We run field trials on robotic harvesting and need a dual-arm apple picking robot on tracks, which works along one side of the alley.
Our own machining and welding workshop builds it; we make simple fixtures, but no injection moulds or press dies.

1. Ten robots a year.
2. Two six-axis arms pick at the same time. Opposite each arm they reach apples hanging 1.2 to 1.8 m above the ground, out to 0.6 m from the side of the vehicle's body. Apples are 65 to 90 mm across.
3. Each arm carries 5 kg at its bare tool flange, which is ISO 9409-1-50-4-M6, so that we can try other tools. We study the joints too, so each must open for measurement and repair here.
4. Fruit ends in one stock harvest crate, 600 × 400 × 220 mm, with up to 20 kg in it, changed by hand. Once an apple is on the vehicle it never falls more than 300 mm, and always onto something soft.
5. At work, arms aside, the robot is no wider than 1.8 m and no longer than 2.3 m with its crate. On our trailer it is no wider than 1.55 m.
6. It drives itself along the row at 2.5 km/h or more, on wet grass, up and down slopes of 15°. It passes over clods and branches 100 mm high. Mean ground pressure stays under 30 kPa.
7. No more than 500 kg without fruit.
8. Four hours of picking on one battery charge.
9. A stop at both ends and by radio takes the power from all drives. Vehicle and arms then stay where they are, also on the 15° slope.
10. It works outdoors in dust, dew and light showers.

# The design

**What the orchard asks in numbers**

I plan for 375 kg, but a sum of the parts comes nearer 425 kg. I therefore size the running gear for 445 kg with a full crate.

- Slope: 445 × 9.81 × sin 15° = 1,130 N. Rolling on soft ground, taken at a tenth of the weight, adds about 420 N.
- Highest far apple: 1,800 mm up and 1,050 mm from the vehicle's middle.
- Energy: an estimated 700 W on average for 4 h is 2.8 kWh.

**Where the arms stand and where the fruit goes**

The arms stand 1,350 mm apart at the tree edge of a 900 × 1,600 mm body, with the deck at 750 mm. One sheet catches the fruit of both. A belt under the sheet takes it to a crate at the near end.

| Choice | Taken | Rejected | Why it loses |
|---|---|---|---|
| Arm height | on stands 225 high | on the deck | with the hand level, the wrist would need √(415² + 825²) = 924 mm; upper arm and forearm give 784 |
| Fruit path | sheet, belt, one crate | arms fill the crate | the crate begins 1,490 mm from the far arm; an apple can be held at most about 1,120 mm out |
| Joint gear | hollow strain wave | planetary | 5 arcmin of backlash is 1.3 mm at 886 mm, and the cable needs the hollow middle |
| Joint housings | sand-cast | milled from solid | 60 of each size a year share one pattern; a solid block would mostly become chips |
| Catcher pivot | friction | rigid | a branch that presses down would load the pole until something breaks |

On its stand the shoulder is 1,097 mm up. The wrist then needs √(415² + 600²) = 730 mm, which fits.

**Six joints from two modules**

Three large modules (126 mm barrel) and three small ones (84 mm) make an arm. Each holds a frameless motor, gear, power-off brake, two encoders and a drive board round a hollow shaft.

| Axis | Holding torque needed, N m | Rated / peak, N m |
|---|---|---|
| J1 | 125 × sin 15° = 32 on the slope | 87 / 200 |
| J2 | about 80 with an apple; 5 × 9.81 × 0.923 = 45 more with 5 kg, so about 125 | 87 / 200 |
| J3 | 5 × 9.81 × 0.515 = 25, about 60 with forearm and hand | 87 / 200 |
| J4 | 5 × 9.81 × 0.139 = 6.8, about 11 with the wrist | 16 / 35 |
| J5 | 5 × 9.81 × 0.094 = 4.6, plus the hand | 16 / 35 |
| J6 | only what hangs off its axis | 16 / 35 |

The arm's own share is an estimate. J2 with 5 kg stretched out exceeds its rated torque, so that pose is for short holds. Its gear may average 140 N m, so it bears the 125 at some cost in life; how long the motor does so without overheating has to be tested. Its brake holds 1.5 × 120 = 180 N m. The upper arm tube, 96 mm outside and 88 inside, sees only 4.9 MPa at 125 N m.

The stand is softer. J1's peak of 200 N m bends its four 16 mm posts by 0.38 mm, which is almost 3 mm at full reach. The wrist camera has to correct this.

**A hand for 65 to 90 mm**

A stepper's screw moves a spool, which swings three padded fingers. The spool acts 14 mm from each pivot and the pads sit 74 mm above it. Its travel of +3.5 and −2 mm opens the hand to about 115 mm and closes it to about 59.

**Letting apples down gently**

The sheet slopes 28° and hangs in an arc 48 mm deep, so fruit gathers toward the middle. From its lower edge an apple falls 195 mm to the foam-bedded belt, or 233 mm beside the poles. From the belt's lip it drops about 110 mm onto a foam block in the crate. From the second layer on, fruit covers the block and apples land on apples. A padded tongue hung from the lip must lie on the fruit, let each apple roll off it and swing up while the crate is changed; its length, its stiffness and the bruising have to be tested, as apples would bury a limp one. At the belt's ends, corners sewn to the sheet must steer fruit onto the foam.

Disc springs press each pole's eye on its bracket with 3.3 kN. Friction there holds about 16 N m, so it slips at 16 / 0.68 = 24 N on the tip. It slips only downward: the chute ends its way up, and along the row the bracket bends for good at 165 N. With the chute's batten unscrewed, the catcher folds upright for the trailer.

The crate's centre lies outside both arms of its carrier. With the tray, the outer arm takes 280 × 272 / 110 = 692 N, which is 32 MPa in 40 × 40 × 3 tube.

**Tracks, drive and brakes**

A stock track, 150 wide with 60 mm pitch, runs on a 12-tooth sprocket of 229 mm pitch diameter.

- Pressure: 4,366 N / (2 × 0.15 × 0.72 m²) = 20 kPa.
- Pull: 2 × 90 / 0.1146 = 1,570 N rated against 1,550 N on the slope.
- Turning on the spot, at a friction of 0.6, asks 0.6 × 4,366 / 4 + 218 for rolling = 870 N a track: over the rated 785, under the peak of 2,180.
- Speed: 75 rpm × 0.72 m = 3.2 km/h.
- Brakes: 2 × 2.4 × 40 / 0.1146 = 1,675 N.

**Making ten a year without dies**

| Pieces | Material | Process and what it asks |
|---|---|---|
| Frame | mild steel S235 box 40 × 40 × 3 | sawn, welded, then drilled through templates |
| Panels, cheeks, belly pan | S235, 2, 8 and 3 mm | laser-cut; only the pan is folded |
| Housings, elbows | aluminium A356 | sand-cast round cores, with stock on the milled ends |
| Foot, links, carriers, covers | aluminium 6061-T6 | turned, so they are round |
| Output flanges | aluminium 7075-T6 | turned, keyway milled |
| Rotor shafts | 42CrMo4 | turned |
| Stand plates, posts | 6061-T6, stainless 303 | laser-cut; bar faced and tapped |
| Wheels, axles, sprockets | 6061-T6, C45, S355 | turned; the sprocket laser-cut and welded to its hub |
| Caps, camera parts, pole sockets | ASA | printed; caps painted against rain |
| Palms, fingers | PETG | printed |
| Sheet, chute, sleeves | coated fabric | cut flat and sewn |

Gears, motors, brakes, encoders, bearings, tracks, gearmotors, belt, battery, controllers and sensors are bought. Two satellite antennas, a lidar and a position sensor guide the vehicle. Each wrist has a depth camera.

**Cables that must turn with the arm**

48 V and the bus run from board to board through the hollow joints. The camera's cable is tied outside, with loose loops at wrist and elbow. A free turn in the deck's hatch pays out as the arm swings. Joint travel, ±175°, is limited by software alone. A fault there could wind up the cables, so each joint needs a hard stop.

**Building and opening it**

1. Weld the frame; fit wheels, gearmotors and tracks.
2. Slide in the tray and the electrical units, then close the panels.
3. Fit stands, sensors, belt and catcher.
4. Build the arms as modules, join them and bolt them on; the crate comes last.

A joint opens at its cap, and a seam parts at the ring of screws under its rubber band, once the bus lead is unplugged. Gearmotors come out through openings of 460 × 140 mm in the belly pan.

**Verdict against the brief**

| Need | Verdict |
|---|---|
| 1 Ten a year | met: no injection moulds or press dies |
| 2 Reach | met at 0.6 m out, 1.2 and 1.8 m up; fruit close to the vehicle, and both arms picking at once, to be tested |
| 2 Apple size | met, 59 to 115 mm; bruising to be tested |
| 3 Payload and flange | 5 kg met for short holds only when stretched; lasting holds missed there, 125 N m against J2's rated 87; flange met |
| 3 Joints open for repair | met |
| 4 Crate, 20 kg | the carrier bears it; change by hand met, as it lifts over a 15 mm stop with 20 mm free below the belt's lip; filling to be tested, as pad and block leave about 37 litres |
| 4 Fall | height met, 233 mm at worst; soft landing missed in the crate from the second layer on, and at the belt's ends, where a drum and no foam lies under it; tongue and corners to be tested |
| 5 Working size | met, 1.58 × 2.05 m |
| 5 On the trailer | met, 1.37 m |
| 6 Speed, pressure | met by calculation |
| 6 Slope of 15° | pull to be worked out again with the larger road wheels: 1% of the rated value is left on an estimated mass, and about 5 kg more would use it up; grip on wet grass to be tested |
| 6 Driving itself | to be tested |
| 6 Clods of 100 mm | missed beside the tracks: the belly clears 125 mm, but the cheeks carry the axles and reach down to 60; larger road wheels, dished to save weight, must lift both by at least 100 − 60 = 40 mm, or 54 where the 14 mm tread sinks in, and the track's run, the sprocket's way in past the wheels, how its teeth enter and leave the track without cutting it, the mass and the pull have to be worked out again |
| 7 Mass | met on estimate, 375 to 425 kg; to be weighed |
| 8 Four hours | not shown: on the estimated 700 W and a new battery 2.88 kWh / 0.7 kW = 4.1 h, almost no reserve; the draw has to be worked out unit by unit, and the battery enlarged if it falls short; to be tested |
| 9 Stop and hold | stop met by its circuit: a button at each end and the radio open two contactors in series ahead of arms, tracks and belt; brakes met: 1,675 N against 1,130, and 180 N m against 125; grip on wet grass to be tested |
| 10 Arms outdoors | to be tested on their seals |
| 10 Body outdoors | missed: its hatch, 263 × 1,020 mm, is open and needs a cover that lets the camera cables slide in and out; its rim against water from the deck, and the way of ten cables over that rim, have to be worked out; a 10 mm hole in the deck above the track driver needs a plug |

**Open points**

The model doesn't have these yet, and release waits for all of them:

- Larger road wheels and higher cheeks: the chassis is welded round them.
- Hatch cover, and a plug for the deck's 10 mm hole: without them, dust and water reach the electrical units.
- Tongue and sheet corners: fruit can land hard where they are missing.
- Hard stops in all joints.
- A stronger motor and gear for J2, unless the buyer agrees to short holds.
- A pole mount that also gives way along the row.

design.py (build123d, millimetres) builds the pieces and their assembly, and ends with product, the parts list, where each made piece names the folder of its shop programs. Part 1 of 4:

FILE: design.py
"""Dual-arm apple picking robot: a tracked carrier with two six-axis arms, a catch sheet, a belt and a crate."""

import functools
import math
from collections import defaultdict
from types import SimpleNamespace as Sizes

from build123d import *


# ---------------------------------------------------------------- fits and fasteners
PILOT_PLAY = 0.04  # off the shaft, on registers
SPIGOT_PLAY = 0.1  # on the large spigots between joints and links, and on drawn tube
GLUE_PLAY = 0.06
BEARING_GRIP = 0.01  # k6 on a bearing's inner ring, M7 on an outer ring that stands still
SEAT_GRIP = 0.02  # N7 on an outer ring that turns with its wheel
PITCH = {3: 0.5, 4: 0.7, 5: 0.8, 6: 1, 8: 1.25, 10: 1.5, 12: 1.75}
CLEAR = {3: 3.4, 4: 4.5, 5: 5.5, 6: 6.6, 8: 9, 10: 11, 12: 13.5}
KEY = {3: 2.5, 4: 3, 5: 4, 6: 5, 8: 6, 10: 8, 12: 10}
CAP_HEAD = {3: 5.5, 4: 7, 5: 8.5, 6: 10, 8: 13, 10: 16, 12: 18}
SUNK_HEAD = 2.24  # ISO 10642, times the thread
SINK = 0.3  # of countersunk heads under a round face
EDGE_BREAK = 0.3  # on the cut rims of plates and tubes that are too large to tumble; it is filed and brushed before they are coated
RIVET_NUT = {5: (7, 13, 4.5), 6: (9, 15, 6)}  # its hole, its length and the depth at which its thread begins

# ---------------------------------------------------------------- arm
SHOULDER_HEIGHT, UPPER_ARM, FOREARM, ELBOW_OFFSET, FLANGE_REACH = 122, 408, 376, 121.5, 94
JOINT_RANGE = 175  # each way; within it the controller keeps an arm clear of itself and of the vehicle
RUNNING_GAP, FELT = 1.5, 2  # between a housing and the link that it turns on, and the dust ring that is squeezed in there
RIM_SLANT = 12
BAND = 1.5
CAP_WALL, CAP_ROOF, GASKET, GASKET_WIDTH, GASKET_GAP = 2.4, 3.4, 4, 5, 2.75  # the foam is squeezed 25 to 38% over the tolerance of cap and housing
CAP_POST_PLAY, CAP_BOSS, BOARD_SCREW = 0.5, 3, 6  # a boss is that many times as wide as its screw
KEYWAY_PLAY, KEYWAY_ROOM = 0.2, 0.5  # of a seam's dowel: across its keyway, and to the keyway's floor and end
WAVE_PLAY, WAVE_NUT_PITCH = 0.02, 1
BOARD, READER, MIDDLE_SPACER, MIDDLE_STUD, SPACER_AF = 1.6, 4, 9, 8, 5
END_PLAY = 0.2  # of a rotor
SPACER_ANGLES, COVER_SCREW_ANGLES, GEAR_PIN_ANGLE = (90, 210, 330), (30, 150, 270), 180
ENCODER_RING, SET_SCREW = 5, 6  # their thickness and length
O_RING, O_RING_GROOVE = 1.5, (1, 2, 1.15)  # the cord; its groove's distance from the top of a spigot, width and depth
SIGNAL_LEAD, ENCODER_LEAD, BUS_LANES, INNER_PLUGS_R = 1.2, 0.8, (-3, 0, 3), 19.5  # flat leads by their thickness
MOTOR_ROWS = 3  # between the two rows of a large motor's Micro-Fit plug


def joint(**sizes):
    """A joint module: its axis is Z with the output toward -Z, and its branch points along +X.

    All plugs lie flat on the drive board; each has its bearing and the height of its wires. The two for the tube face inward, the others outward.
    """
    j = Sizes(**sizes)
    j.output = j.front - RUNNING_GAP
    j.neck = j.branch - 2 * BAND
    j.socket_floor = j.branch_face - j.socket_depth
    j.seat = j.gear_flange[1] + j.carrier_flange
    j.notch_r = j.carrier / 2 + j.notch / 5
    j.pin_depth = j.ring_top - j.seat - 4
    j.lead_z = j.stack[1] + j.end_turns / 2
    j.brake_top = j.cover_top + j.brake_plate
    j.reader = j.brake_top + j.lower_spacer
    j.board = j.reader + READER + MIDDLE_SPACER
    j.roof = j.board + BOARD + j.headroom
    j.top = j.roof + CAP_ROOF
    j.cap_post = 2 * j.cap_screw
    j.cap_head = j.cap_foot + j.cap_screw_length - 2 * j.cap_screw
    j.shaft_tip = j.wave[1] - j.wave_nut[1] - 0.5
    j.key_at = j.socket_depth - j.seam_pin[0] / 2 - 1.5
    j.keyway = (j.seam_pin[0] + KEYWAY_PLAY, j.seam_pin[1] + SINK - (j.neck - j.socket) / 2 + KEYWAY_ROOM)
    j.board_name = f"{j.name} drive board"
    return j


LARGE = joint(
    name="Large", barrel=126, front=-61, rim=49, branch=121, branch_face=78, blend=4, cap_edge=9,
    # all that follows lies inside
    room=116, socket=106, socket_depth=14, pocket=98, window=56, ring_top=-34, ring_screw=5, ring_screws=8, ring_screw_length=12,
    gear_size=25, ratio=120, gear_d=110, gear_flange=(-56, -49), gear_body=85, gear_back=-19, gear_out=72, gear_pilot=40, wave=(60, -36, -20),
    gear_circle=102, gear_screw=4, gear_screws=8, gear_screw_length=20, out_circle=56, out_screw=5, out_screw_length=16, web=6.5, dish=76,
    carrier=94, carrier_flange=4, carrier_end=24, spacer_circle=87, bearing=("6805", 25, 37, 7, 28.8), front_bearing=-16, rear_bearing=20, lip=34,
    stator=80, stack=(-3, 17), end_turns=4, gap_d=48, shaft_bore=20, shaft_end=24, shaft_mid=28, collar=32, flat=0.6,
    gear_pin=(4, 14), seam_pin=(6, 10), core=1.7, cores=2, sleeve=(7, 5.6), lead_angle=225, notch=10, bus=2.6, poles=5,
    cover_top=29, cover_hub=44, brake_plate=3, brake_d=72, brake_height=15, cover_screw_length=14, lower_spacer=18, lower_stud=8, headroom=17,
    cap_circle=111, cap_foot=36.5, cap_screw=4, cap_screw_length=50, wave_nut=(34, 5),
    tube=(18, 1.5), encoder_ring=40, board_d=100, board_hole=22, plug_circle=96, peg_holes=[(3, 35.7)],
    plugs={"branch": (24, 2.6), "branch signal": (51, 1.1), "encoder": (70, 1.5), "brake": (108, 1.1), "tube signal": (122, 1.1), "tube": (154, 2.6), "motor": (270, 3.7)},
    rated=87, peak=200, speed=150, watts=500, brake_torque=1.5, grams=dict(fixed=720, output=640, wave=140, stator=420, rotor=130, brake=260, disc=25, hub=25, ring=14, reader=45, nut=16))
SMALL = joint(
    name="Small", barrel=84, front=-46, rim=34, branch=81, branch_face=55, blend=3, cap_edge=7,
    # all that follows lies inside
    room=75, socket=68, socket_depth=12, pocket=62, window=38, ring_top=-26, ring_screw=4, ring_screws=6, ring_screw_length=10,
    gear_size=17, ratio=100, gear_d=73, gear_flange=(-42, -37), gear_body=55, gear_back=-18.5, gear_out=48, gear_pilot=24, wave=(40, -30, -19),
    gear_circle=67, gear_screw=3, gear_screws=6, gear_screw_length=16, out_circle=35, out_screw=4, out_screw_length=12, web=5.5, dish=44,
    carrier=62, carrier_flange=3, carrier_end=13, spacer_circle=55, bearing=("6803", 17, 26, 5, 19.9), front_bearing=-16, rear_bearing=10, lip=24,
    stator=50, stack=(-7, 7), end_turns=3, gap_d=30, shaft_bore=12, shaft_end=16, shaft_mid=19, collar=22, flat=0.5,
    gear_pin=(3, 10), seam_pin=(4, 8), core=1.3, cores=1, sleeve=(4.5, 3.2), lead_angle=240, notch=6, bus=1.5, poles=4,
    cover_top=17, cover_hub=31, brake_plate=2, brake_d=46, brake_height=11, cover_screw_length=12, lower_spacer=15, lower_stud=6, headroom=12,
    cap_circle=73, cap_foot=25, cap_screw=3, cap_screw_length=40, wave_nut=(24, 4),
    tube=(10, 1), encoder_ring=28, board_d=66, board_hole=13, plug_circle=63, peg_holes=[],
    plugs={"branch": (0, 1.1), "branch signal": (34, 1.1), "encoder": (64, 1.5), "brake": (113, 1.1), "tube signal": (141, 1.1), "tube": (176, 1.1), "motor": (270, 1.1)},
    rated=16, peak=35, speed=180, watts=150, brake_torque=0.4, grams=dict(fixed=185, output=220, wave=60, stator=120, rotor=40, brake=100, disc=9, hub=14, ring=8, reader=22, nut=7))
# the elbow's board feeds the wrist: its outlet is fused, and takes the wrist's small plug
ELBOW_JOINT = Sizes(**vars(LARGE) | dict(board_name="Elbow drive board", plugs=LARGE.plugs | {"tube": (156, 1.1)}))

FOOT_D, FOOT_FLANGE, FOOT_CIRCLE, FOOT_ROOM = 170, 18, 148, 96
FOOT_HEIGHT = SHOULDER_HEIGHT + LARGE.output
FOOT_PLUG_HEIGHT, FOOT_PLUG_D = 32, 16
UPPER_TUBE_D, UPPER_TUBE_BORE, UPPER_COLLAR, UPPER_TAPER = 96, 88, 12, 22
FORE_TUBE_D, FORE_TUBE_BORE, FORE_COLLAR, FORE_TAPER = 72, 56, 10, 14
ELBOW_FACE = ELBOW_OFFSET + LARGE.output
ELBOW_NOSE, ELBOW_WALL, ELBOW_FULLNESS = 104, 5.5, 2.5
TOOL_FACE_D, TOOL_CIRCLE, TOOL_RECESS, TOOL_PIN, TOOL_STEP = 63, 50, 31.5, 6, 6  # ISO 9409-1-50-4-M6
TOOL_LENGTH = FLANGE_REACH + SMALL.output
TOOL_PLUG_AT = 22
TOOL_FLOOR, TOOL_CONVERTER = 16, (25.4, 25.4, 10.2)
TOOL_LINK, TOOL_LINK_X, TOOL_LINK_PLUG = (8.5, 17, 13), 17.5, 8  # the connector beside the converter: its socket, its place, and how far the plug stands out
TOOL_LOOP_R = 21  # the lead to it lies in half a turn, so that it is plugged with the flange held 70 off
FOREARM_TIES, UPPER_ARM_TIE = ((265, 30), (150, 45)), 30  # distance from the elbow, and the bearing of the cable under each
# The camera's cable hangs in a loop of 700 across the wrist, which needs 465 in a straight line, and runs 600 round the back of the elbow, which needs 375.
# Places in the loops are from the elbow, each with the way that the cable runs there
WRIST_LOOPS = {"near": (((FOREARM + 170, 75, 10), (-0.4, 0.7, -0.6)), ((FOREARM + 45, 140, -50), (-1, -0.2, -0.1))),
               "far": (((FOREARM + 110, 140, -95), (-0.1, 1, -0.2)), ((FOREARM + 50, 235, -110), (-1, 0, 0)), ((FOREARM - 15, 120, -90), (-0.3, -1, 0.3)))}
ELBOW_LOOP = (((ELBOW_NOSE - 4, 33, -34), (-1, 0.1, -0.15)), ((5, 40, -46), (-1, 0, 0.1)), ((-98, 36, 15), (-0.3, 0.4, 1)))
# base, shoulder, elbow and the three wrist angles
POSES = {"near": (48, 32, 135, 65, -53, -47), "far": (90, 60, 148, 23, -137, 25)}
UNFOLD_FIRST = {"far J6": {"far J3": -30}}

# ---------------------------------------------------------------- gripper: Z from the tool flange to the fruit, X toward the camera
ADAPTER_D, ADAPTER = 90, 8
PILLAR_D, PILLAR, PILLAR_SQUARE = 8, 85, 54
MOTOR_PLATE, MOTOR_PLATE_SIDE = 6, 68
GRIP_MOTOR, GRIP_MOTOR_LENGTH, GRIP_MOTOR_HOLES, GRIP_MOTOR_BOSS = 42, 48, 31, 22  # NEMA 17
PALM_BASE = ADAPTER + PILLAR + MOTOR_PLATE
PALM_D, PALM_HEIGHT, PALM_FLANGE, PALM_BORE = 68, 62, 5, 44
LIMITER_D, LIMITER_HEAD = 6, (8, 1)  # metal bushes that carry the screws' load through the palm
PIVOT_R, PIVOT_Z, KNUCKLE_R, KNUCKLE_D = 26, 142, 12, 8
SPOOL_D, SPOOL_WAIST, SPOOL_FLANGE, SPOOL_GROOVE, GUIDE_R = 38, 12, 4, 8.3, 15.5
SPOOL_OPEN, SPOOL_SHUT = 3.5, -2  # its travel from an 80 apple
FINGER_WIDTH, FINGER_WALL, FINGER_LEVER, FINGER_ANGLES, FINGER_PIN = 20, 5, 4.4, (0, 120, 240), 30
APPLE_D, APPLE_Z = 80, 216
PAD, PAD_WIDTH, PAD_R, PAD_ARC = 3, 40, 55, 66
CAMERA_X, CAMERA_Z, CAMERA_TILT, CAMERA_SCREWS = 140, 78, 25, 45
CAMERA_ARM_WIDTH, CAMERA_ARM_SCREWS, CAMERA_CABLE = 36, (36, 9), 5
HOOD_WIDTH, HOOD_HEIGHT, HOOD_DEPTH, HOOD_WALL = 100, 56, 72, 3

# ---------------------------------------------------------------- body
WIDTH, LENGTH, DECK, BODY_BOTTOM = 900, 1600, 750, 430  # the body stands 100 over its tracks, room for a hand
SHEET, TUBE, TUBE_WALL = 2, 40, 3
RAIL_X, END_Y, CROSS_Y = WIDTH / 2 - SHEET - TUBE / 2, LENGTH / 2 - SHEET - TUBE / 2, 530
TOP_Z, BOTTOM_Z = DECK - SHEET - TUBE / 2, BODY_BOTTOM + TUBE / 2
HATCH_X, HATCH_Y = -145, CROSS_Y - TUBE / 2
TRAY_Z = BODY_BOTTOM + TUBE + SHEET
END_SCREWS_X, LOW_SCREWS_X, POST_SCREWS_Z = (-390, -195, 0, 195, 390), (-390, 0, 390), (DECK - 80, DECK - 165)
SIDE_SCREWS_Y = (-660, -330, 0, 330, 660)
BEAM_SCREWS_X, RAIL_SCREWS_Y, MID_DECK_SCREWS_Y = (-175, 175), (-640, 640), (-450, 0, 450)
STAND, STAND_HEIGHT, STAND_TOP, STAND_BASE, STAND_POST_D, STAND_POSTS = 250, 225, 12, 8, 16, 218
STAND_X, STAND_Y = (WIDTH - STAND) / 2, (LENGTH - STAND) / 2
STAND_SCREWS = (2 * (RAIL_X - STAND_X), 120)
STAND_SPARE_HOLES, DECK_HOLE = (12, 216), (10, (125, -30))  # diameter, and their distance or its place
FOOT_DRAIN = 6
STOP_BUTTON_AT = (0, 580)  # one on each end panel; the near one is in reach from the crate
ISOLATOR_AT, CHARGE_AT = (80, 530), (200, 530)  # on the far panel
FLOOR_BEAMS_Y = (-255, 255)
# the cases in the bay: middle x and y, then width, length and height
CASES = {"Battery": ((-270, 295), (260, 380, 200)), "Arm controller": ((-275, -335), (190, 310, 210)), "Converter": ((-185, -38), (76, 220, 215)),
         "Computer": ((-325, -38), (150, 200, 150)),
         "Track driver": ((60, 0), (140, 200, 50)), "Power box": ((130, 330), (160, 220, 110))}
SECOND_CONTROLLER = (270, -250)
CASE_FOOT, CASE_LUG = 3, 14
BATTERY_HANDLE, BATTERY_HANDLE_X, BATTERY_GAUGE, BATTERY_GAUGE_AT = (340, 18, 22), -92, (30, 50, 2), (-3, -112)  # on its lid, from the middle
TRAY_GROMMETS, GROMMET_D = ((60, -300), (-60, 300), (350, -680)), 25
# a loose turn of each camera's cable lies in the hatch, and pays out as its arm swings and leans: its middle and its radius
CAMERA_SLACK = {"near": ((-315, -320, DECK - 26), 50), "far": ((-300, 270, DECK - 28), 85)}

# ---------------------------------------------------------------- running gear
GAUGE, TRACK_BAND, TREAD = 720, 12, 14
TRACK_WIDTH, TRACK_PITCH, TRACK_LINKS = 150, 60, 50  # a stock track; its pitch holds on the cords, in the middle of the band
HORN_GAP, HORN_WIDTH, HORN_HEIGHT, TRACK_WINDOW = 26, 12, 18, (24, 18)
CHEEK_X, CHEEK, CHEEK_Y, CHEEK_SKID = 266, 8, 660, (420, 60)  # a cheek reaches down only beside its road wheels
CLEARANCE, BELLY, BELLY_RAKE, BELLY_INSET = 125, 3, 30, 8
SERVICE, SERVICE_Z, SERVICE_LAP, SERVICE_SCREWS_X = (460, 140), BODY_BOTTOM - 102, 22, (-220, 0, 220)  # the opening in each end of the belly pan
SPROCKET_TEETH, SPROCKET, SPROCKET_TOOTH, SPROCKET_SEAT = 12, 15, 11, 50
END_WHEEL_Y, END_WHEEL_Z, END_WHEEL_D = 566, 195, SPROCKET_TEETH * TRACK_PITCH / math.pi - TRACK_BAND
ROAD_WHEELS_Y, ROAD_WHEEL_D, ROAD_WHEEL_WIDTH, WHEEL_HUB = (-360, -120, 120, 360), 130, 100, 70
WHEEL_EDGE = 0.5  # the chamfer on a wheel's dish, groove and holes
ROAD_WHEEL_Z = TREAD + TRACK_BAND + ROAD_WHEEL_D / 2
DRIVE_SHAFT, DRIVE_PILOT, DRIVE_HOLES, DRIVE_KEY = 30, 110, 92, 8
AXLE_COLLAR, AXLE_SPIGOT, TENSION_TRAVEL, TENSION_BLOCK, TENSION_SCREW = 50, 16, 20, (20, 30, 30), 80
WHEEL_BEARING = ("6004", 20, 42, 12, 27)
JOURNAL_PLAY, WHEEL_SPACER_D, END_WASHER = 0.02, 25, 4  # the inner rings slide on, and are clamped with the spacer between them
OVERHANG = GAUGE / 2 - CHEEK_X - CHEEK  # from a cheek to the middle of its track

# ---------------------------------------------------------------- catcher and crate
POLE_D, POLE_WALL, POLE_SLOPE, POLE_FROM, POLE_TO, POLES_Y = 25, 1.5, 28, 35, 680, (-790, 650)
POLE_EYE = (480, DECK - 40)  # the middle of a socket's eye, about which the catcher tilts
# A stainless bolt and disc springs press each eye on its bracket with 3.3 kN, 8 MPa under the washer. It holds 16 N m against the catcher's own 1.7,
# and slips at 24 N on the pole's tip. Along the row the bracket gives first, at 165 N; the pole bears 260
POLE_BOLT, POLE_BOLT_SHANK, POLE_BOLT_HOLE, POLE_WASHER = (8, 60), 38, 8.4, (8.4, 24, 2)  # ISO 4014 and ISO 7093; the eye turns on the plain shank
DISC_SPRING, DISC_CONE, DISC_SQUEEZE, DISCS_NESTED = (23, 8.2, 1), 0.7, 0.5, 3  # two nests rim to rim, which follow the eye as it creeps
DISC_STACK = 2 * (DISCS_NESTED * DISC_SPRING[2] + DISC_CONE - DISC_SQUEEZE)
SOCKET_LENGTH, SOCKET_SIDE, SOCKET_EYE = 112, 34, 44
POLE_BRACKET, POLE_BRACKET_BEND, POLE_BRACKET_SCREWS, POLE_BRACKET_HEIGHT, POLE_BRACKET_REACH = 6, 10, (40, 64), 60, 60
POLE_BRACKET_SLIDE = 8  # each bracket slides on its screws, to draw the sheet up until the chute under it is taut
CLOTH, CATCH_FROM, CATCH_TO, CATCH_RAMP, CATCH_BEND = 1, 116, 465, 7, 5400  # the sheet hangs in one arc, 48 deep, which leaves each pole at the ramp's angle
SLEEVE_TAPER, SLEEVE_BEND, SLEEVE_SEAM = 20, 10, (38, 60)  # the seam runs between these distances from the pole's axis
BELT_WIDTH, BELT, DRUM_D, DRUMS_Y, CONVEYOR_RAIL = 150, 2, 50, (-785, 615), (20, 60)
CONVEYOR_WIDTH = BELT_WIDTH + 4 + 2 * CONVEYOR_RAIL[0]
CONVEYOR_X, CONVEYOR_Z = WIDTH / 2 + 2 + CONVEYOR_WIDTH / 2, BODY_BOTTOM + TUBE  # its middle and its underside
CONVEYOR_TOP, CONVEYOR_RAILS = CONVEYOR_Z + CONVEYOR_RAIL[1], [side * (CONVEYOR_WIDTH - CONVEYOR_RAIL[0]) / 2 for side in (-1, 1)]
CONVEYOR_ENDS, CONVEYOR_LIP, LIP_FALL, CONVEYOR_ARM, DRUM_AXLE = (DRUMS_Y[0] - 29, DRUMS_Y[1] + 40), 36, 14, 212, 12
CHUTE_ENDS, CHUTE_HEM_ENDS, CHUTE_HEM, CHUTE_R = (-740, 645), (-685, 545), 24, 3
CHUTE_TABS, CHUTE_NOTCH = 8, (6, 12)  # the hem is notched, so wide and deep, to follow the sheet's curve
BATTEN, BATTEN_HOLE, BATTEN_SCREWS_Y = (20, 3), 6.6, (-720, -385, -50, 285, 620)
FLANK_PAD, FLANK_PAD_ENDS, CRATE_PAD, LIP_PAD = 20, (-685, 625), (560, 360, 20), 5
LANDING, LANDING_SLOPE = (200, 180, 112), 5  # its width, its length and the height of its middle
CRATE, CRATE_AT, CRATE_TOP, CRATE_WALL = (600, 400, 220), (590, -1015), DECK - 280, 3
CARRIER_X, CARRIER_TRAY, CARRIER_LIP, CRATE_STOP = (RAIL_X - 110, RAIL_X), 3, 30, (300, 3, 15)
CARRIER_WIDTH = CRATE[0] - 20
CARRIER_Z = CRATE_TOP - CRATE[2] - CARRIER_TRAY - TUBE / 2

# ---------------------------------------------------------------- on the deck
ANTENNAS, ANTENNA_D, ANTENNA_POST = ((-385, -750), (-408, 715)), 152, 100
LIDAR_AT, LIDAR_D, PEDESTAL, PEDESTAL_HEIGHT, PEDESTAL_SCREWS, LIDAR_SCREWS = (97, -745), 74, 104, 40, 88, 44
HEAD_AT, HEAD_SPAN, HEAD_FEET, HEAD_FOOT_HEIGHT, TRUSS, HEAD_SCREWS = (-135, -735), 336, 250, 48, 4, (35, 60)
REMOTE_AT, ROUTER_AT, RADIO_AT = (-50, 270), (10, 560), (103, 704)
MOUSE, MOUSE_AT, MOUSE_TURN = (112, 66, 24), (-27, -316), 15
TARGET, TARGET_SQUARE, TARGET_AT = (112, 126, 4), 14, (-16, 80)  # its middle, from the post screw that holds it


# ================================================================ helpers
UP, DOWN = (0, 0, 1), (0, 0, -1)
STANDING = (Align.CENTER, Align.CENTER, Align.MIN)


def polar(r, angle, z=0):
    return (r * math.cos(math.radians(angle)), r * math.sin(math.radians(angle)), z)


def spaced(count):
    """Even angles, half a step off the X axis."""
    return [(k + 0.5) * 360 / count for k in range(count)]


def square(x, y=None):
    return [(a * x / 2, b * (y or x) / 2) for a, b in ((1, 1), (-1, 1), (-1, -1), (1, -1))]


def corners(points):
    """A closed outline as (u, v, radius of the arc that leads there). A point's third number breaks it: a chamfer, or if negative a radius."""
    out = []
    for before, point, after in zip([points[-1], *points], points, [*points[1:], points[0]]):
        here, size = Vector(*point[:2]), point[2] if len(point) > 2 else 0
        if not size:
            out.append((here.X, here.Y, 0))
            continue
        back, on = (Vector(*before[:2]) - here).normalized(), (Vector(*after[:2]) - here).normalized()
        reach = size if size > 0 else -size / math.tan(math.radians(back.get_angle(on)) / 2)
        a, b = here + back * reach, here + on * reach
        out += [(a.X, a.Y, 0), (b.X, b.Y, 0 if size > 0 else math.copysign(size, back.cross(on).Z))]
    return out


def outline(points, plane=Plane.XY):
    """The sketch inside such an outline."""
    path = corners(points)
    with BuildSketch(plane) as sketch:
        with BuildLine():
            for a, b in zip([path[-1], *path], path):
                RadiusArc(a[:2], b[:2], b[2]) if b[2] else Line(a[:2], b[:2])
        make_face()
    return sketch.sketch


def turn(profile, mode=Mode.ADD):
    """Revolves a profile of (radius, z) about Z."""
    revolve(outline(profile, Plane.XZ), Axis.Z, mode=mode)


def ring(outer, inner, low, high):
    return [(inner / 2, low), (outer / 2, low), (outer / 2, high), (inner / 2, high)]


def rod(d, at, along, length, mode=Mode.ADD):
    with Locations(Plane(at, z_dir=along)):
        Cylinder(d / 2, length, align=STANDING, mode=mode)


def drilled(at, along, d, depth, **more):
    return dict(at=tuple(at), along=tuple(along), d=d, depth=depth, **more)


def tapped(at, along, m, deep):
    """A thread of that depth, drilled three pitches further."""
    return drilled(at, along, round(m - PITCH[m] + 0.01, 1), deep + 3 * PITCH[m], tap=m, tap_depth=deep)


def sunk(at, along, m, depth, under=0):
    return drilled(at, along, CLEAR[m], depth, countersink=round(SUNK_HEAD * m + 2 * under, 2))


def drill(holes):
    """Cuts the holes, each with its thread, countersink and the drill's point."""
    tools = []
    for h in holes:
        r, mouth = h.get("ream", h["d"]) / 2, []
        if "tap" in h:
            mouth = [(h["tap"] / 2, -0.5), (h["tap"] / 2, h["tap_depth"]), (r, h["tap_depth"])]
        elif "countersink" in h:
            mouth = [(h["countersink"] / 2 + 0.5, -0.5), (r, h["countersink"] / 2 - r)]
        side = [(0, -0.5), *(mouth or [(r, -0.5)]), (r, h["depth"]), (0, h["depth"] + 0.6 * r)]
        tool = Solid.revolve(Face(Wire.make_polygon([(u, 0, v) for u, v in side])), 360, Axis.Z)
        tools.append(tool.moved(Location(Plane(h["at"], z_dir=h["along"]))))
    add(tools, mode=Mode.SUBTRACT)


def pierce(d, spots):
    """Round holes in the open sketch."""
    with Locations(*spots):
        Circle(d / 2, mode=Mode.SUBTRACT)


def turned(profile, holes=()):
    with BuildPart() as piece:
        turn(profile)
        if holes:
            drill(holes)
    return piece.part


def plate(flat, thickness, holes=()):
    with BuildPart() as piece:
        extrude(flat, thickness, dir=UP)
        if holes:
            drill(holes)
    return piece.part


def dressed_plate(flat, thickness):
    """A plate whose rim, slots and windows are broken on both faces."""
    with BuildPart() as piece:
        extrude(flat, thickness, dir=UP)
        rims = [wire.edges() for wire in piece.faces().filter_by(Plane.XY).wires()]
        chamfer([edge for rim in rims if len(rim) > 1 for edge in rim], EDGE_BREAK)
    return piece.part


def folded(line, thickness, radius, width):
    """A strip bent in XZ: line is its lower or outer face, with the metal on the left of it; width runs along Y about the middle."""
    points = [Vector(*p) for p in line]
    normals = [(b - a).normalized().rotate(Axis.Z, 90) for a, b in zip(points, points[1:])]
    mitres = [normals[0], *((a + b) / (1 + a.dot(b)) for a, b in zip(normals, normals[1:])), normals[-1]]
    ends = (0, len(points) - 1)
    outer = [(p.X, p.Y, 0 if k in ends else -radius - thickness) for k, p in enumerate(points)]
    inner = [((p + m * thickness).X, (p + m * thickness).Y, 0 if k in ends else -radius) for k, (p, m) in enumerate(zip(points, mitres))]
    extrude(outline(outer + inner[::-1], Plane.XZ), width / 2, both=True)


# ================================================================ standard parts
def shank(m, length):
    return [(0, -length), (m / 2, -length, min(0.12 * m, 0.6))]


def socket_screw(profile, key, top, deep):
    with BuildPart() as screw:
        turn(profile)
        with BuildSketch(Plane.XY.offset(top)):
            RegularPolygon(key / 2, 6, major_radius=False)
        extrude(amount=-deep, mode=Mode.SUBTRACT)
    return screw.part


def make_cap_screw(m, length):  # ISO 4762
    return socket_screw([*shank(m, length), (m / 2, 0), (CAP_HEAD[m] / 2, 0), (CAP_HEAD[m] / 2, m, m / 10), (0, m)], KEY[m], m, 0.55 * m)


def make_sunk_screw(m, length):  # ISO 10642
    return socket_screw([*shank(m, length), (m / 2, -(SUNK_HEAD - 1) * m / 2), (SUNK_HEAD * m / 2, 0), (0, 0)], {3: 2, 4: 2.5, 5: 3, 8: 5}[m], 0, 0.4 * m)


def make_button_screw(m, length):  # ISO 7380
    r = {5: 4.75, 6: 5.25}[m]
    return socket_screw([*shank(m, length), (m / 2, 0), (r, 0), (r, 0.1 * m), (0.72 * r, 0.55 * m, -0.5 * m), (0, 0.55 * m)], m - 2, 0.55 * m, 0.35 * m)


def hexagon(across, low, high):
    with BuildSketch(Plane.XY.offset(low)) as sketch:
        RegularPolygon(across / 2, 6, major_radius=False)
    extrude(sketch.sketch, high - low)


def make_hex_bolt(m, length):  # ISO 4017, ISO 4014
    across, high = {8: (13, 5.3), 10: (16, 6.4), 12: (18, 7.5)}[m]
    with BuildPart() as bolt:
        turn([*shank(m, length), (m / 2, 0), (0, 0)])
        hexagon(across, 0, high)
    return bolt.part


def make_nut(m, locking=False):  # ISO 4032, ISO 7040
    across, high = {8: (13, 6.8), 10: (16, 8.4)}[m]
    with BuildPart() as nut:
        hexagon(across, 0, high)
        if locking:
            turn([(0, high), (0.47 * across, high), (0.4 * across, high + 0.3 * m), (0, high + 0.3 * m)])
        rod(m, (0, 0, 0), UP, 2 * high, Mode.SUBTRACT)
    return nut.part


def make_washer(bore, outside, thickness):
    return turned(ring(outside, bore, 0, thickness))


def make_disc_springs():
    r, bore, cone = DISC_SPRING[0] / 2, DISC_SPRING[1] / 2, DISC_CONE - DISC_SQUEEZE
    half = [(bore, DISC_STACK / 2 - cone), (bore, 0), (bore + 2, 0), (r, cone)]
    return turned([*half, *((u, DISC_STACK - v) for u, v in half[::-1]), (r - 2, DISC_STACK / 2)])


def make_pin(d, length):  # ISO 2338; also ISO 8745, whose grooves are left off
    return turned([(0, 0), (d / 2, 0, d / 10), (d / 2, length, d / 10), (0, length)])


def make_set_screw(m, length):  # ISO 4026
    return socket_screw([*shank(m, length), (m / 2, 0), (0, 0)], m / 2, 0, 2)


def make_o_ring(bore):
    with BuildPart() as seal:
        Torus((bore + O_RING) / 2, O_RING / 2)
    return seal.part


def make_insert(m, length):
    return turned(ring(m + 1, m, -length, 0))


def make_rivet_nut(m, wall):  # as set, with its bulge behind the wall; the thin rim that sinks into the hole's edge is left off
    hole, length, plain = RIVET_NUT[m]
    r, bulge = hole / 2, hole / 2 + 1.5
    return turned([(r, 0), (r, -wall), (bulge, -wall, 0.3), (bulge, -plain, 0.3), (r, -plain), (r, -length, 0.4), (m / 2, -length), (m / 2, -plain), (m / 2 + 0.3, -plain), (m / 2 + 0.3, 0)])


def make_spacer(length, stud):
    """A hexagon spacer with an M3 stud below and an M3 thread above."""
    with BuildPart() as spacer:
        hexagon(SPACER_AF, 0, length)
        turn([*shank(3, stud), (1.5, 0), (0, 0)])
        rod(3, (0, 0, length), DOWN, 6, Mode.SUBTRACT)
    return spacer.part


def make_inner_ring(bearing):
    _, bore, _, width, between = bearing
    return turned(ring(between, bore, 0, width))


def make_outer_ring(bearing):
    _, _, outside, width, between = bearing
    return turned([(between / 2 + 0.05, 0.3), (outside / 2 - 1.5, 0.3), (outside / 2 - 1.5, 0), (outside / 2, 0, 0.3), (outside / 2, width, 0.3),
                   (outside / 2 - 1.5, width), (outside / 2 - 1.5, width - 0.3), (between / 2 + 0.05, width - 0.3)])


# ================================================================ joint modules
def branch_frame(j):
    """The mouth of a housing's branch, with Z pointing out of it."""
    return Pos(j.branch_face, 0, 0) * Rot(0, 90, 0)


def rim_plane(j, above=0):
    return Plane((0, 0, j.rim), x_dir=(1, 0, math.tan(math.radians(RIM_SLANT))), z_dir=(-math.tan(math.radians(RIM_SLANT)), 0, 1)).offset(above)


def rim_z(j, x):
    return j.rim + x * math.tan(math.radians(RIM_SLANT))


def cap_spots(j, z):
    return [polar(j.cap_circle / 2, a, z) for a in SPACER_ANGLES]


def ring_spots(j, mouth, r):
    """Where the ring of radial screws behind a socket's mouth meets radius r, and the way in."""
    return [((mouth * Pos(polar(r, a, -j.socket_depth / 2))).position, Plane(mouth * Rot(0, 0, a)).x_dir * -1) for a in spaced(j.ring_screws)]


def seam_pin_hole(j, mouth):
    """For the one dowel that clocks a seam: it is pressed into the socket's wall alone, between two screws and under the band."""
    return drilled((mouth * Pos(j.neck / 2, 0, -j.key_at)).position, Plane(mouth).x_dir * -1, j.seam_pin[0] - 0.2, (j.neck - j.socket) / 2 + 2, ream=j.seam_pin[0] - 0.03)


def socket_holes(j, mouth):
    wall = (j.neck - j.socket) / 2
    return [*(sunk(at, way, j.ring_screw, wall + 1, SINK) for at, way in ring_spots(j, mouth, j.neck / 2)), seam_pin_hole(j, mouth)]


def spigot_holes(j, mouth, deep):
    return [tapped(at, way, j.ring_screw, deep) for at, way in ring_spots(j, mouth, j.socket / 2)]


def cut_keyway(j, mouth):
    """Open at the spigot's end, it slides over the socket's dowel and lines up the screw holes."""
    width, depth = j.keyway
    with BuildSketch(Plane(mouth * Pos(j.socket / 2, 0, 0) * Rot(0, 90, 0))) as slot:
        SlotCenterPoint((j.socket_depth, 0), (j.key_at - KEYWAY_ROOM, 0), width)
    extrude(slot.sketch, depth, both=True, mode=Mode.SUBTRACT)


def cut_socket(j, mouth):
    """The bore for a spigot, and the rebate round it in which the cover band lies."""
    deep = j.socket_depth
    for profile in ([(0, -deep), (j.socket / 2, -deep), (j.socket / 2, -0.5), (j.socket / 2 + 0.5, 0), (j.socket / 2 + 0.5, 1), (0, 1)], ring(j.neck + 16, j.neck, -deep, 1)):
        revolve(outline(profile, Plane(mouth * Rot(90, 0, 0))), Axis(Plane(mouth).origin, Plane(mouth).z_dir), mode=Mode.SUBTRACT)


@functools.cache
def housing_skin(name, stock=0):
    """Barrel and branch, blended, with stock on the three ends."""
    j = LARGE if name == "Large" else SMALL
    with BuildPart() as skin:
        Cylinder(j.barrel / 2, 2 * j.barrel, rotation=(0, 0, 180))
        rod(j.branch, (0, 0, 0), (1, 0, 0), j.branch_face + stock)
        fillet(skin.edges().filter_by(GeomType.BSPLINE), j.blend)
        split(bisect_by=Plane.XY.offset(j.front - stock), keep=Keep.TOP)
        split(bisect_by=rim_plane(j, stock), keep=Keep.BOTTOM)
    return skin.part


def housing_room(j, stock=0, past=1):
    """The cored room: the barrel's bore, the seat of the gear, the pocket in the branch and the window between them, less the bosses for the cap."""
    with BuildPart() as room:
        rod(j.pocket, (0, 0, 0), (1, 0, 0), j.branch_face + past)
        Cylinder(j.barrel / 2, 2 * j.barrel, rotation=(0, 0, 180), mode=Mode.SUBTRACT)
        fillet(room.edges().filter_by(GeomType.BSPLINE), 2)
        rod(j.window, (0, 0, 0), (1, 0, 0), j.branch_face)
        mouth, bore, high = j.gear_d / 2 + 0.3 - stock, j.carrier / 2 - stock, j.rim + j.barrel / 8 + past
        turn([(0, j.front - past), (mouth, j.front - past), (mouth, j.seat - stock, -2 if stock else 0), (bore, j.seat - stock, 0 if stock else 0.4), (bore, j.ring_top),
              (j.room / 2, j.ring_top, -2), (j.room / 2, high), (0, high)])
        for at in cap_spots(j, j.cap_foot - 4 * j.cap_screw):
            rod(CAP_BOSS * j.cap_screw, at, UP, rim_z(j, at[0]) + 2 - at[2], Mode.SUBTRACT)
    return room.part


def gear_holes(j):
    return [tapped(polar(j.gear_circle / 2, a, j.seat), UP, j.gear_screw, j.ring_top - j.seat + 1.5) for a in spaced(j.gear_screws)]


def gear_pin_hole(j):
    return drilled(polar(j.gear_circle / 2, GEAR_PIN_ANGLE, j.seat), UP, j.gear_pin[0] - 0.2, j.pin_depth + 1, ream=j.gear_pin[0])


def cap_threads(j):
    return [tapped(at, DOWN, j.cap_screw, 2 * j.cap_screw + 1.5) for at in cap_spots(j, j.cap_foot)]


def make_housing(j):
    with BuildPart() as housing:
        add(housing_skin(j.name))
        add(housing_room(j), mode=Mode.SUBTRACT)
        cut_socket(j, branch_frame(j))
        rod(j.notch, polar(j.notch_r, j.lead_angle, j.seat), UP, j.ring_top - j.seat, Mode.SUBTRACT)  # the motor's lead passes the register here as the drive goes in
        for at in cap_spots(j, j.cap_foot):
            rod(j.cap_post + CAP_POST_PLAY, at, UP, j.top - j.cap_foot, Mode.SUBTRACT)
        drill([*gear_holes(j), gear_pin_hole(j), *socket_holes(j, branch_frame(j)), *cap_threads(j)])
    return housing.part


def make_cap(j):  # printed instead of moulded at this number, with a bevel where its roof meets the bed
    """Its three posts go into bores in the housing and seat there: they locate it, take its knocks and set the gasket's squeeze."""
    r, inside, edge = j.barrel / 2, j.barrel / 2 - CAP_WALL, j.cap_edge
    crown, recess = [(0, j.top), (r - 0.7 * edge, j.top), (r, j.top - 0.8 * edge, -edge), (r, 0)], CAP_HEAD[j.cap_screw] + 0.6
    post, boss, seat = j.cap_post / 2, recess / 2 + 1.6, j.cap_head - j.cap_foot
    with BuildPart() as cap:
        turn([*crown, (inside, 0), (inside, j.roof - 0.5 * edge), (inside - 0.5 * edge, j.roof), (0, j.roof)])
        with PolarLocations(j.cap_circle / 2, len(SPACER_ANGLES), SPACER_ANGLES[0]):  # a web from each post to the wall
            Box(inside + 1 - j.cap_circle / 2, j.cap_post - 1, j.roof - 3, align=(Align.MIN, Align.CENTER, Align.MIN))
        split(bisect_by=rim_plane(j, GASKET_GAP), keep=Keep.TOP)
        for at in cap_spots(j, j.cap_foot):
            add(Pos(at) * turned([(0, 0), (post, 0, 0.3), (post, seat - 6), (boss, seat - 4), (boss, j.top), (0, j.top)]))
        turn([(0, 0), *crown], Mode.INTERSECT)
        for at in cap_spots(j, j.cap_head):
            rod(recess, at, UP, j.top, Mode.SUBTRACT)
            rod(CLEAR[j.cap_screw], at, DOWN, seat, Mode.SUBTRACT)
    return cap.part


def cap_gasket_flat(j, fuller=0):
    """The barrel's slanted section, with a notch for each post of the cap."""
    stretch, lean = 1 / math.cos(math.radians(RIM_SLANT)), GASKET_GAP / 2 * math.tan(math.radians(RIM_SLANT))
    with BuildSketch() as flat:
        with Locations((lean, 0)):
            Ellipse(j.barrel / 2 * stretch + fuller, j.barrel / 2 + fuller)
            Ellipse(j.barrel / 2 * stretch - GASKET_WIDTH - fuller, j.barrel / 2 - GASKET_WIDTH - fuller, mode=Mode.SUBTRACT)
            pierce(j.cap_post + CAP_POST_PLAY - 2 * fuller, [(x * stretch, y) for x, y, _ in cap_spots(j, 0)])
    return flat.sketch


def make_cap_gasket(j):
    return plate(cap_gasket_flat(j), GASKET)


def dust_ring_flat(j):
    with BuildSketch() as flat:
        Circle(j.branch / 2)
        Circle(j.socket / 2 + 1, mode=Mode.SUBTRACT)
    return flat.sketch


def make_dust_ring(j):
    return plate(dust_ring_flat(j), FELT)


def make_band(j, wider=0):
    """A self-adhesive rubber strip, wrapped over a ring of screws; it is peeled off to part the joint."""
    return turned(ring(j.branch, j.neck, -j.socket_depth, wider))


def carrier_profile(j):
    _, _, outside, width, _ = j.bearing
    face, flange, pilot, wall = j.gear_flange[1], j.gear_d / 2 - 0.2, (j.carrier - PILOT_PLAY) / 2, j.front_bearing - 1.5
    floor, body = j.front_bearing + width, j.carrier / 2 - 0.3
    return [(j.gear_body / 2, face, 0.5), (flange, face, 0.3), (flange, j.seat), (pilot, j.seat), (pilot, j.ring_top), (body, j.ring_top + 1), (body, j.carrier_end, 0.3),
            (j.stator / 2, j.carrier_end, 0.3), (j.stator / 2, j.stack[0]), (j.stator / 2 - 1.5, j.stack[0]), (j.stator / 2 - 1.5, floor), ((outside - BEARING_GRIP) / 2, floor, 0.4),
            ((outside - BEARING_GRIP) / 2, j.front_bearing), (j.lip / 2, j.front_bearing), (j.lip / 2, wall), (j.gear_body / 2, wall)]


def carrier_holes(j):
    return [*(drilled(polar(j.gear_circle / 2, a, j.gear_flange[1]), UP, CLEAR[j.gear_screw], j.carrier_flange + 0.2) for a in spaced(j.gear_screws)),
            *(tapped(polar(j.spacer_circle / 2, a, j.carrier_end), DOWN, 3, 7) for a in COVER_SCREW_ANGLES), *stack_holes(j, j.carrier_end, 1.5, SPACER_ANGLES),
            drilled(polar(j.gear_circle / 2, GEAR_PIN_ANGLE, j.gear_flange[1]), UP, j.gear_pin[0] - 0.2, j.carrier_flange + 2, ream=j.gear_pin[0] + 0.03),
            drilled(polar(j.carrier / 2, j.lead_angle, j.lead_z), polar(-1, j.lead_angle), j.sleeve[0], (j.carrier - j.stator) / 2 + 1)]


def make_motor_carrier(j):
    return turned(carrier_profile(j), carrier_holes(j))


def make_lead_sleeve(j):
    """Lines the hole by which the motor's lead leaves the carrier; Z points outward from the joint's axis."""
    return turned(ring(*j.sleeve, j.stator / 2 + 0.1, j.carrier / 2 - 0.5))


def bearing_cover_profile(j):
    _, _, outside, width, _ = j.bearing
    pilot, step, floor = (j.stator - PILOT_PLAY) / 2, j.carrier_end - 2, j.rear_bearing + width + END_PLAY
    return [(outside / 2, j.rear_bearing, 0.4), (j.cover_hub / 2, j.rear_bearing, 0.3), (j.cover_hub / 2, step), (pilot, step, 0.4), (pilot, j.carrier_end),
            (j.carrier / 2 - 0.3, j.carrier_end), (j.carrier / 2 - 0.3, j.cover_top, 0.3), (j.lip / 2, j.cover_top, 0.3), (j.lip / 2, floor), (outside / 2, floor)]


def stack_holes(j, z, deep, angles=SPACER_ANGLES + COVER_SCREW_ANGLES):
    return [drilled(polar(j.spacer_circle / 2, a, z), DOWN, 3.2, deep) for a in angles]


def bearing_cover_holes(j):
    thickness = j.cover_top - j.carrier_end
    return stack_holes(j, j.cover_top, thickness + 0.2, COVER_SCREW_ANGLES) + [tapped(polar(j.spacer_circle / 2, a, j.cover_top), DOWN, 3, thickness + 1.5) for a in SPACER_ANGLES]


def make_bearing_cover(j):
    return turned(bearing_cover_profile(j), bearing_cover_holes(j))


def rotor_shaft_profile(j):
    _, bore, _, width, _ = j.bearing
    end, seat, mid, first, last = j.shaft_end / 2, (bore + BEARING_GRIP) / 2, j.shaft_mid / 2, j.shaft_tip, j.reader - 1
    inset = j.front_bearing + 0.5  # the seat starts inside the bearing, so that the nut clamps its inner ring
    return [(j.shaft_bore / 2, first, 0.3), (end, first, 0.7), (end, inset), (seat, inset, 0.3), (seat, j.front_bearing + width), (mid, j.front_bearing + width),
            (mid, j.stack[0] - 2), (j.collar / 2, j.stack[0] - 2), (j.collar / 2, j.stack[0]), (mid, j.stack[0]), (mid, j.rear_bearing, 0.3), (seat, j.rear_bearing),
            (seat, j.cover_top + 1, 0.3), (end, j.cover_top + 1), (end, last, 0.4), (j.shaft_bore / 2, last, 0.3)]


def shaft_flats(j):
    """From and to along Z: one drives the wave generator, one the brake's hub and the encoder's ring."""
    return (j.shaft_tip - 1, j.wave[2] - 1), (j.cover_top + 2, j.reader)


def make_rotor_shaft(j):
    with BuildPart() as shaft:
        turn(rotor_shaft_profile(j))
        for low, high in shaft_flats(j):
            with Locations((j.shaft_end / 2 - j.flat + 1, 0, low)):
                Box(2, j.shaft_end, high - low, align=STANDING, mode=Mode.SUBTRACT)
    return shaft.part


def output_flange_profile(j):
    spigot, end, pilot, tube = (j.socket - SPIGOT_PLAY) / 2, j.output - j.socket_depth, (j.gear_pilot - PILOT_PLAY) / 2, j.tube[0] / 2
    floor, way, seat = j.output - j.web, tube - j.tube[1], tube + GLUE_PLAY / 2
    return [(j.dish / 2, end, 0.5), (spigot, end, 0.8), (spigot, j.output, 0.3), (pilot, j.output), (pilot, j.output + 3, 0.5), (seat, j.output + 3, 0.4),
            (seat, floor + 1.5), (way, floor + 1.5), (way, floor, -1), (j.dish / 2, floor)]


def output_spots(j, z):
    return [polar(j.out_circle / 2, a + 180 / j.gear_screws, z) for a in spaced(j.gear_screws)]


def output_pin_spot(j, z):
    return polar(j.out_circle / 2, 180 / j.gear_screws, z)


def output_flange_holes(j):
    return [*(drilled(at, DOWN, CLEAR[j.out_screw], j.web + 0.2) for at in output_spots(j, j.output)), *spigot_holes(j, Pos(0, 0, j.output), 1.6 * j.ring_screw),
            drilled(output_pin_spot(j, j.output), DOWN, j.gear_pin[0] - 0.2, j.web + 2, ream=j.gear_pin[0] - 0.03)]


def seal_groove(j):
    """Its root diameter, and from and to along Z."""
    land, width, depth = O_RING_GROOVE
    return j.socket - 2 * depth, j.output - land - width, j.output - land


def make_output_flange(j):
    with BuildPart() as flange:
        turn(output_flange_profile(j))
        turn(ring(j.socket + 2, *seal_groove(j)), Mode.SUBTRACT)
        drill(output_flange_holes(j))
        cut_keyway(j, Pos(0, 0, j.output))
    return flange.part


def wire_tube_ends(j):
    return j.output - j.web + 1.5, j.board - 2


def make_wire_tube(j):
    return turned(ring(j.tube[0], j.tube[0] - 2 * j.tube[1], *wire_tube_ends(j)))


def make_cable_bush(j):
    """Lines a mouth of the wire tube; Z points out of it. Its shoulder is no wider than the tube, which is drawn out through the encoder."""
    r, shoulder = j.tube[0] / 2 - j.tube[1] - GLUE_PLAY / 2, j.tube[0] / 2 - 0.1
    return turned([(r - 0.8, -6), (r, -6, 0.3), (r, 0), (shoulder, 0), (shoulder, 1), (r - 0.8, 1, -0.9)])


def make_circular_spline(j):
    """The gear unit's fixed part, with the outer ring of its crossed roller bearing."""
    low, high = j.gear_flange
    bore, body = j.gear_out / 2 + 0.1, (j.gear_body - PILOT_PLAY) / 2
    with BuildPart() as spline:
        turn([(bore, j.front), (body, j.front, 0.5), (body, low), (j.gear_d / 2, low, 0.3), (j.gear_d / 2, high), (body, high), (body, j.gear_back, 0.5), (bore, j.gear_back)])
        drill([drilled(polar(j.gear_circle / 2, a, low), UP, CLEAR[j.gear_screw], high - low) for a in spaced(j.gear_screws)])
        rod(j.gear_pin[0] + 0.03, polar(j.gear_circle / 2, GEAR_PIN_ANGLE, high), DOWN, 3.5, Mode.SUBTRACT)
    return spline.part


def flexspline_threads(j):
    return [tapped(at, UP, j.out_screw, 2.2 * j.out_screw) for at in output_spots(j, j.output)]


def make_flexspline(j):
    """The gear unit's output, with the inner ring of its crossed roller bearing."""
    r, cam, nut, way = j.gear_out / 2, j.wave[0] / 2 + 0.2, j.wave_nut[0] / 2 + 1, j.tube[0] / 2 + 1
    return turned([(j.gear_pilot / 2, j.output), (r, j.output, 0.5), (r, j.gear_back - 1), (cam, j.gear_back - 1), (cam, j.wave[1] - 2), (nut, j.wave[1] - 2),
                   (nut, j.shaft_tip - 1), (way, j.shaft_tip - 1), (way, j.output + 4), (j.gear_pilot / 2, j.output + 4)],
                  [*flexspline_threads(j), drilled(output_pin_spot(j, j.output), UP, j.gear_pin[0] + 0.03, j.gear_pin[1] - j.web + 1)])


def on_flat(j, profile, low, high):
    """A hub whose bore has the flat of the rotor shaft."""
    with BuildPart() as hub:
        turn(profile)
        with Locations((j.shaft_end / 2 - j.flat + 1.03, 0, low)):
            Box(2, j.shaft_end / 2, high - low, align=STANDING)
    return hub.part


def make_wave_generator(j):
    """It slides on the shaft's flat, which drives it; a ring nut clamps its hub against the front bearing."""
    d, low, high = j.wave
    bore, hub = (j.shaft_end + WAVE_PLAY) / 2, j.bearing[4] / 2 - 0.2
    return on_flat(j, [(bore, low), (d / 2, low, 0.5), (d / 2, high), (hub, high), (hub, j.front_bearing), (bore, j.front_bearing, 0.3)], low, high - 1.5)


def make_wave_nut(j):
    d, height = j.wave_nut
    with BuildPart() as nut:
        turn([(j.shaft_end / 2, 0), (d / 2, 0), (d / 2, height, 0.5), (j.shaft_end / 2, height)])
        with PolarLocations(d / 2, 4):
            Box(4, 4, height, align=STANDING, mode=Mode.SUBTRACT)
    return nut.part


def make_stator(j):
    low, high = j.stack
    r, bore, coil = (j.stator - GLUE_PLAY) / 2, j.gap_d / 2, j.end_turns
    return turned([(bore, low), (bore + 1.5, low), (bore + 1.5, low - coil, -1.2), (r - 2, low - coil, -1.2), (r - 2, low), (r, low), (r, high),
                   (r - 2, high), (r - 2, high + coil - 0.1, -1.2), (bore + 1.5, high + coil - 0.1, -1.2), (bore + 1.5, high), (bore, high)])


def make_rotor(j):
    return turned(ring(j.gap_d - 1, j.shaft_mid + GLUE_PLAY, *j.stack))

def make_brake(j):  # bought with its flange drilled to suit
    low, r, way, disc = j.cover_top, j.brake_d / 2, j.shaft_end / 2 + 4, j.brake_d / 2 - 4
    return turned([(way, low), (j.carrier / 2 - 0.3, low), (j.carrier / 2 - 0.3, j.brake_top), (r, j.brake_top), (r, low + j.brake_height, 0.5), (way, low + j.brake_height),
                   (way, j.brake_top + 3.2), (disc, j.brake_top + 3.2), (disc, j.brake_top + 0.8), (way, j.brake_top + 0.8)], stack_holes(j, j.brake_top, j.brake_plate))


def brake_hub_section(j, play=0):
    with BuildSketch() as section:
        Circle(j.shaft_end / 2 + 3 + play)
        Rectangle(2 * j.shaft_end, j.shaft_end + 4 + 2 * play, mode=Mode.INTERSECT)
    return section.sketch


def make_brake_hub(j):
    """It slides on the shaft's flat, between a shoulder and the encoder's ring, and drives the disc by two flats of its own."""
    low, high = j.cover_top + 1, j.reader - 0.5 - ENCODER_RING
    with BuildPart() as hub:
        add(on_flat(j, ring(j.shaft_end + 8, j.shaft_end + PILOT_PLAY, low, high), low + 1.5, high))
        extrude(brake_hub_section(j), high, dir=UP, mode=Mode.INTERSECT)
    return hub.part


def make_brake_disc(j):
    """It floats along its hub, so that the springs clamp it on both faces."""
    with BuildPart() as disc:
        turn(ring(j.brake_d - 10, 0, j.brake_top + 1, j.brake_top + 3))
        extrude(brake_hub_section(j, 0.05), j.reader, dir=UP, mode=Mode.SUBTRACT)
    return disc.part


def encoder_ring_z(j):
    """The middles of the motor's ring, under the reader, and of the joint's, over it."""
    return j.reader - 0.5 - ENCODER_RING / 2, j.reader + READER + 0.3 + ENCODER_RING / 2


def set_screw_thread(j, z, bore):
    return [tapped((j.encoder_ring / 2, 0, z), (-1, 0, 0), 3, (j.encoder_ring - bore) / 2 + 0.5)]


def make_motor_encoder_ring(j):
    z = encoder_ring_z(j)[0]
    return turned(ring(j.encoder_ring, j.shaft_end + PILOT_PLAY, z - ENCODER_RING / 2, z + ENCODER_RING / 2), set_screw_thread(j, z, j.shaft_end))


def make_joint_encoder_ring(j):
    """Its hub runs in the reader's own ball bearing, which keeps it true to the head and steadies the end of the wire tube."""
    z, bore, hub = encoder_ring_z(j)[1], (j.tube[0] + SPIGOT_PLAY) / 2, j.tube[0] / 2 + 2.5
    low, high = z - ENCODER_RING / 2, z + ENCODER_RING / 2
    return turned([(bore, j.reader, 0.3), (hub, j.reader), (hub, low), (j.encoder_ring / 2, low), (j.encoder_ring / 2, high), (bore, high)], set_screw_thread(j, z, j.tube[0]))


def make_encoder_reader(j):
    return turned(ring(j.carrier - 0.6, j.tube[0] + 5 + PILOT_PLAY, j.reader, j.reader + READER), stack_holes(j, j.reader + READER, READER, SPACER_ANGLES))


def make_drive_board(j):
    """The large board has a hole for the peg of the motor's socket."""
    pegs = [drilled(polar(r, j.plugs["motor"][0], BOARD), DOWN, size, BOARD + 1) for size, r in j.peg_holes]
    return turned(ring(j.board_d, j.board_hole, 0, BOARD), [*stack_holes(j, BOARD, BOARD, SPACER_ANGLES), *pegs])


# ================================================================ foot and links
def socket_profile(j, mouth, room):
    """The mouth of a turned socket, from the outside in."""
    return [(j.neck / 2, mouth, 0.3), (j.socket / 2, mouth, 0.5), (j.socket / 2, mouth - j.socket_depth), (room / 2, mouth - j.socket_depth)]


FOOT_PROFILE = [(FOOT_ROOM / 2, 0, 0.5), (FOOT_D / 2, 0, 0.5), (FOOT_D / 2, FOOT_FLANGE, -4), (LARGE.neck / 2, FOOT_FLANGE, -2), *socket_profile(LARGE, FOOT_HEIGHT, FOOT_ROOM)]
FOOT_SCREWS = [polar(FOOT_CIRCLE / 2, a)[:2] for a in spaced(4)]
FOOT_PIN = polar(FOOT_CIRCLE / 2, -67.5)[:2]
FOOT_HOLES = [*(sunk((*at, FOOT_FLANGE), DOWN, 8, FOOT_FLANGE + 0.2) for at in FOOT_SCREWS), drilled((*FOOT_PIN, FOOT_FLANGE), DOWN, 5.8, FOOT_FLANGE + 2, ream=6),
              drilled((0, -LARGE.neck / 2, FOOT_PLUG_HEIGHT), (0, 1, 0), FOOT_PLUG_D - 1.5, 18, tap=FOOT_PLUG_D, pitch=1.5, tap_depth=15), *socket_holes(LARGE, Pos(0, 0, FOOT_HEIGHT))]


def make_foot():
    return turned(FOOT_PROFILE, FOOT_HOLES)


def make_base_socket():
    """The arm's power and bus socket, M16 x 1.5; Z points out of the foot."""
    with BuildPart() as socket:
        turn([(4, -10), (FOOT_PLUG_D / 2, -10), (FOOT_PLUG_D / 2, 0), (11, 0), (11, 16), (0, 16), (0, 4), (4, 4)])
    return socket.part


def make_base_plug():
    return turned([(11, 4), (13, 4, 1), (13, 34, 1), (11, 34), (11, 58), (9, 58), (7, 76, 1), (0, 76), (0, 16), (11, 16)])


def make_ball_pin():
    """The locating pin of a foot, with its ball knob."""
    with BuildPart() as pin:
        turn([(0, -FOOT_FLANGE - 8), (3 - PILOT_PLAY, -FOOT_FLANGE - 8, 0.5), (3 - PILOT_PLAY, 0), (5, 0), (5, 8), (0, 8)])
        with Locations((0, 0, 15)):
            Sphere(12)
    return pin.part


def link_profile(j, length, tube, collar, taper, bore):
    """A link tube about its middle: length lies between the two mouths that it joins."""
    mouth, spigot = length / 2, (j.socket - SPIGOT_PLAY) / 2
    end = mouth + j.socket_depth - 0.3
    half = [(bore / 2, end, 0.5), (spigot, end, 0.8), (spigot, mouth), (j.neck / 2, mouth), (j.neck / 2, mouth - collar), (tube / 2, mouth - collar - taper, -taper)]
    return [(r, -z, *edge) for r, z, *edge in half] + half[::-1]


def link_mouths(length, far_end):
    return [end * Pos(0, 0, -length / 2) for end in (Rot(0, 0, 0), far_end)]


def link_holes(j, mouths, bore):
    return [h for mouth in mouths for h in spigot_holes(j, mouth, (j.socket - bore) / 2 + 2)]


UPPER_LENGTH = UPPER_ARM - 2 * LARGE.branch_face
UPPER_PROFILE = link_profile(LARGE, UPPER_LENGTH, UPPER_TUBE_D, UPPER_COLLAR, UPPER_TAPER, UPPER_TUBE_BORE)
UPPER_MOUTHS = link_mouths(UPPER_LENGTH, Rot(180, 0, 0))
UPPER_HOLES = link_holes(LARGE, UPPER_MOUTHS, UPPER_TUBE_BORE)
FORE_LENGTH = FOREARM - ELBOW_NOSE - SMALL.branch_face
FORE_PROFILE = link_profile(SMALL, FORE_LENGTH, FORE_TUBE_D, FORE_COLLAR, FORE_TAPER, FORE_TUBE_BORE)
FORE_MOUTHS = link_mouths(FORE_LENGTH, Rot(0, 180, 0))
FORE_HOLES = link_holes(SMALL, FORE_MOUTHS, FORE_TUBE_BORE)


def link_tube(j, profile, holes, mouths):
    with BuildPart() as tube:
        turn(profile)
        drill(holes)
        for mouth in mouths:
            cut_keyway(j, mouth)
    return tube.part


def make_upper_arm_tube():
    return link_tube(LARGE, UPPER_PROFILE, UPPER_HOLES, UPPER_MOUTHS)


def make_forearm_tube():
    return link_tube(SMALL, FORE_PROFILE, FORE_HOLES, FORE_MOUTHS)


ELBOW_MOUTH, ELBOW_SPOUT = Pos(0, 0, ELBOW_FACE), Pos(ELBOW_NOSE, 0, 0) * Rot(0, 90, 0)
ELBOW_HOLES = socket_holes(LARGE, ELBOW_MOUTH) + socket_holes(SMALL, ELBOW_SPOUT)


@functools.cache
def elbow_body(hollow=False, past=0):
    """The bend from the elbow joint (Z) into the forearm (X), through round sections that fan out from its throat; or the room inside it."""
    big, small, top, nose = LARGE.branch / 2, SMALL.branch / 2, ELBOW_FACE - LARGE.socket_depth + 2, ELBOW_NOSE - SMALL.socket_depth + 2
    walls = (big - LARGE.pocket / 2, small - SMALL.pocket / 2 + 2)
    sections, steps = [], 10
    for k in range(steps + 1):
        angle = math.pi / 2 * k / steps
        c, s = round(math.cos(angle), 9), math.sin(angle)
        ray = math.atan2((top + small) * s, (nose + big) * c) * 0.35 + angle * 0.65
        c_out, s_out = round(math.cos(ray), 9), math.sin(ray)
        full = (c_out ** ELBOW_FULLNESS + s_out ** ELBOW_FULLNESS) ** (-1 / ELBOW_FULLNESS)
        back = Vector(nose - (nose + big) * c_out * full, 0, top - (top + small) * s_out * full)
        throat = Vector(nose - (nose - big) * c, 0, top - (top - small) * s)
        wall = hollow * (ELBOW_WALL + (walls[0] - ELBOW_WALL) * c ** 8 + (walls[1] - ELBOW_WALL) * s ** 8)
        across = (throat - back).normalized()
        plane = Plane((back + throat) / 2, x_dir=across, z_dir=across.cross(Vector(0, 1, 0)))
        r = (throat - back).length / 2 - wall
        sections.append(Wire([Edge.make_three_point_arc(*(plane.from_local_coords(polar(r, a + more)) for more in (0, 45, 90))) for a in range(0, 360, 90)]))
    with BuildPart() as body:
        add(Solid.make_loft(sections))
        rod(2 * (big - hollow * walls[0]), (0, 0, top), UP, ELBOW_FACE - top + past)
        rod(2 * (small - hollow * walls[1]), (nose, 0, 0), (1, 0, 0), ELBOW_NOSE - nose + past)
    return body.part
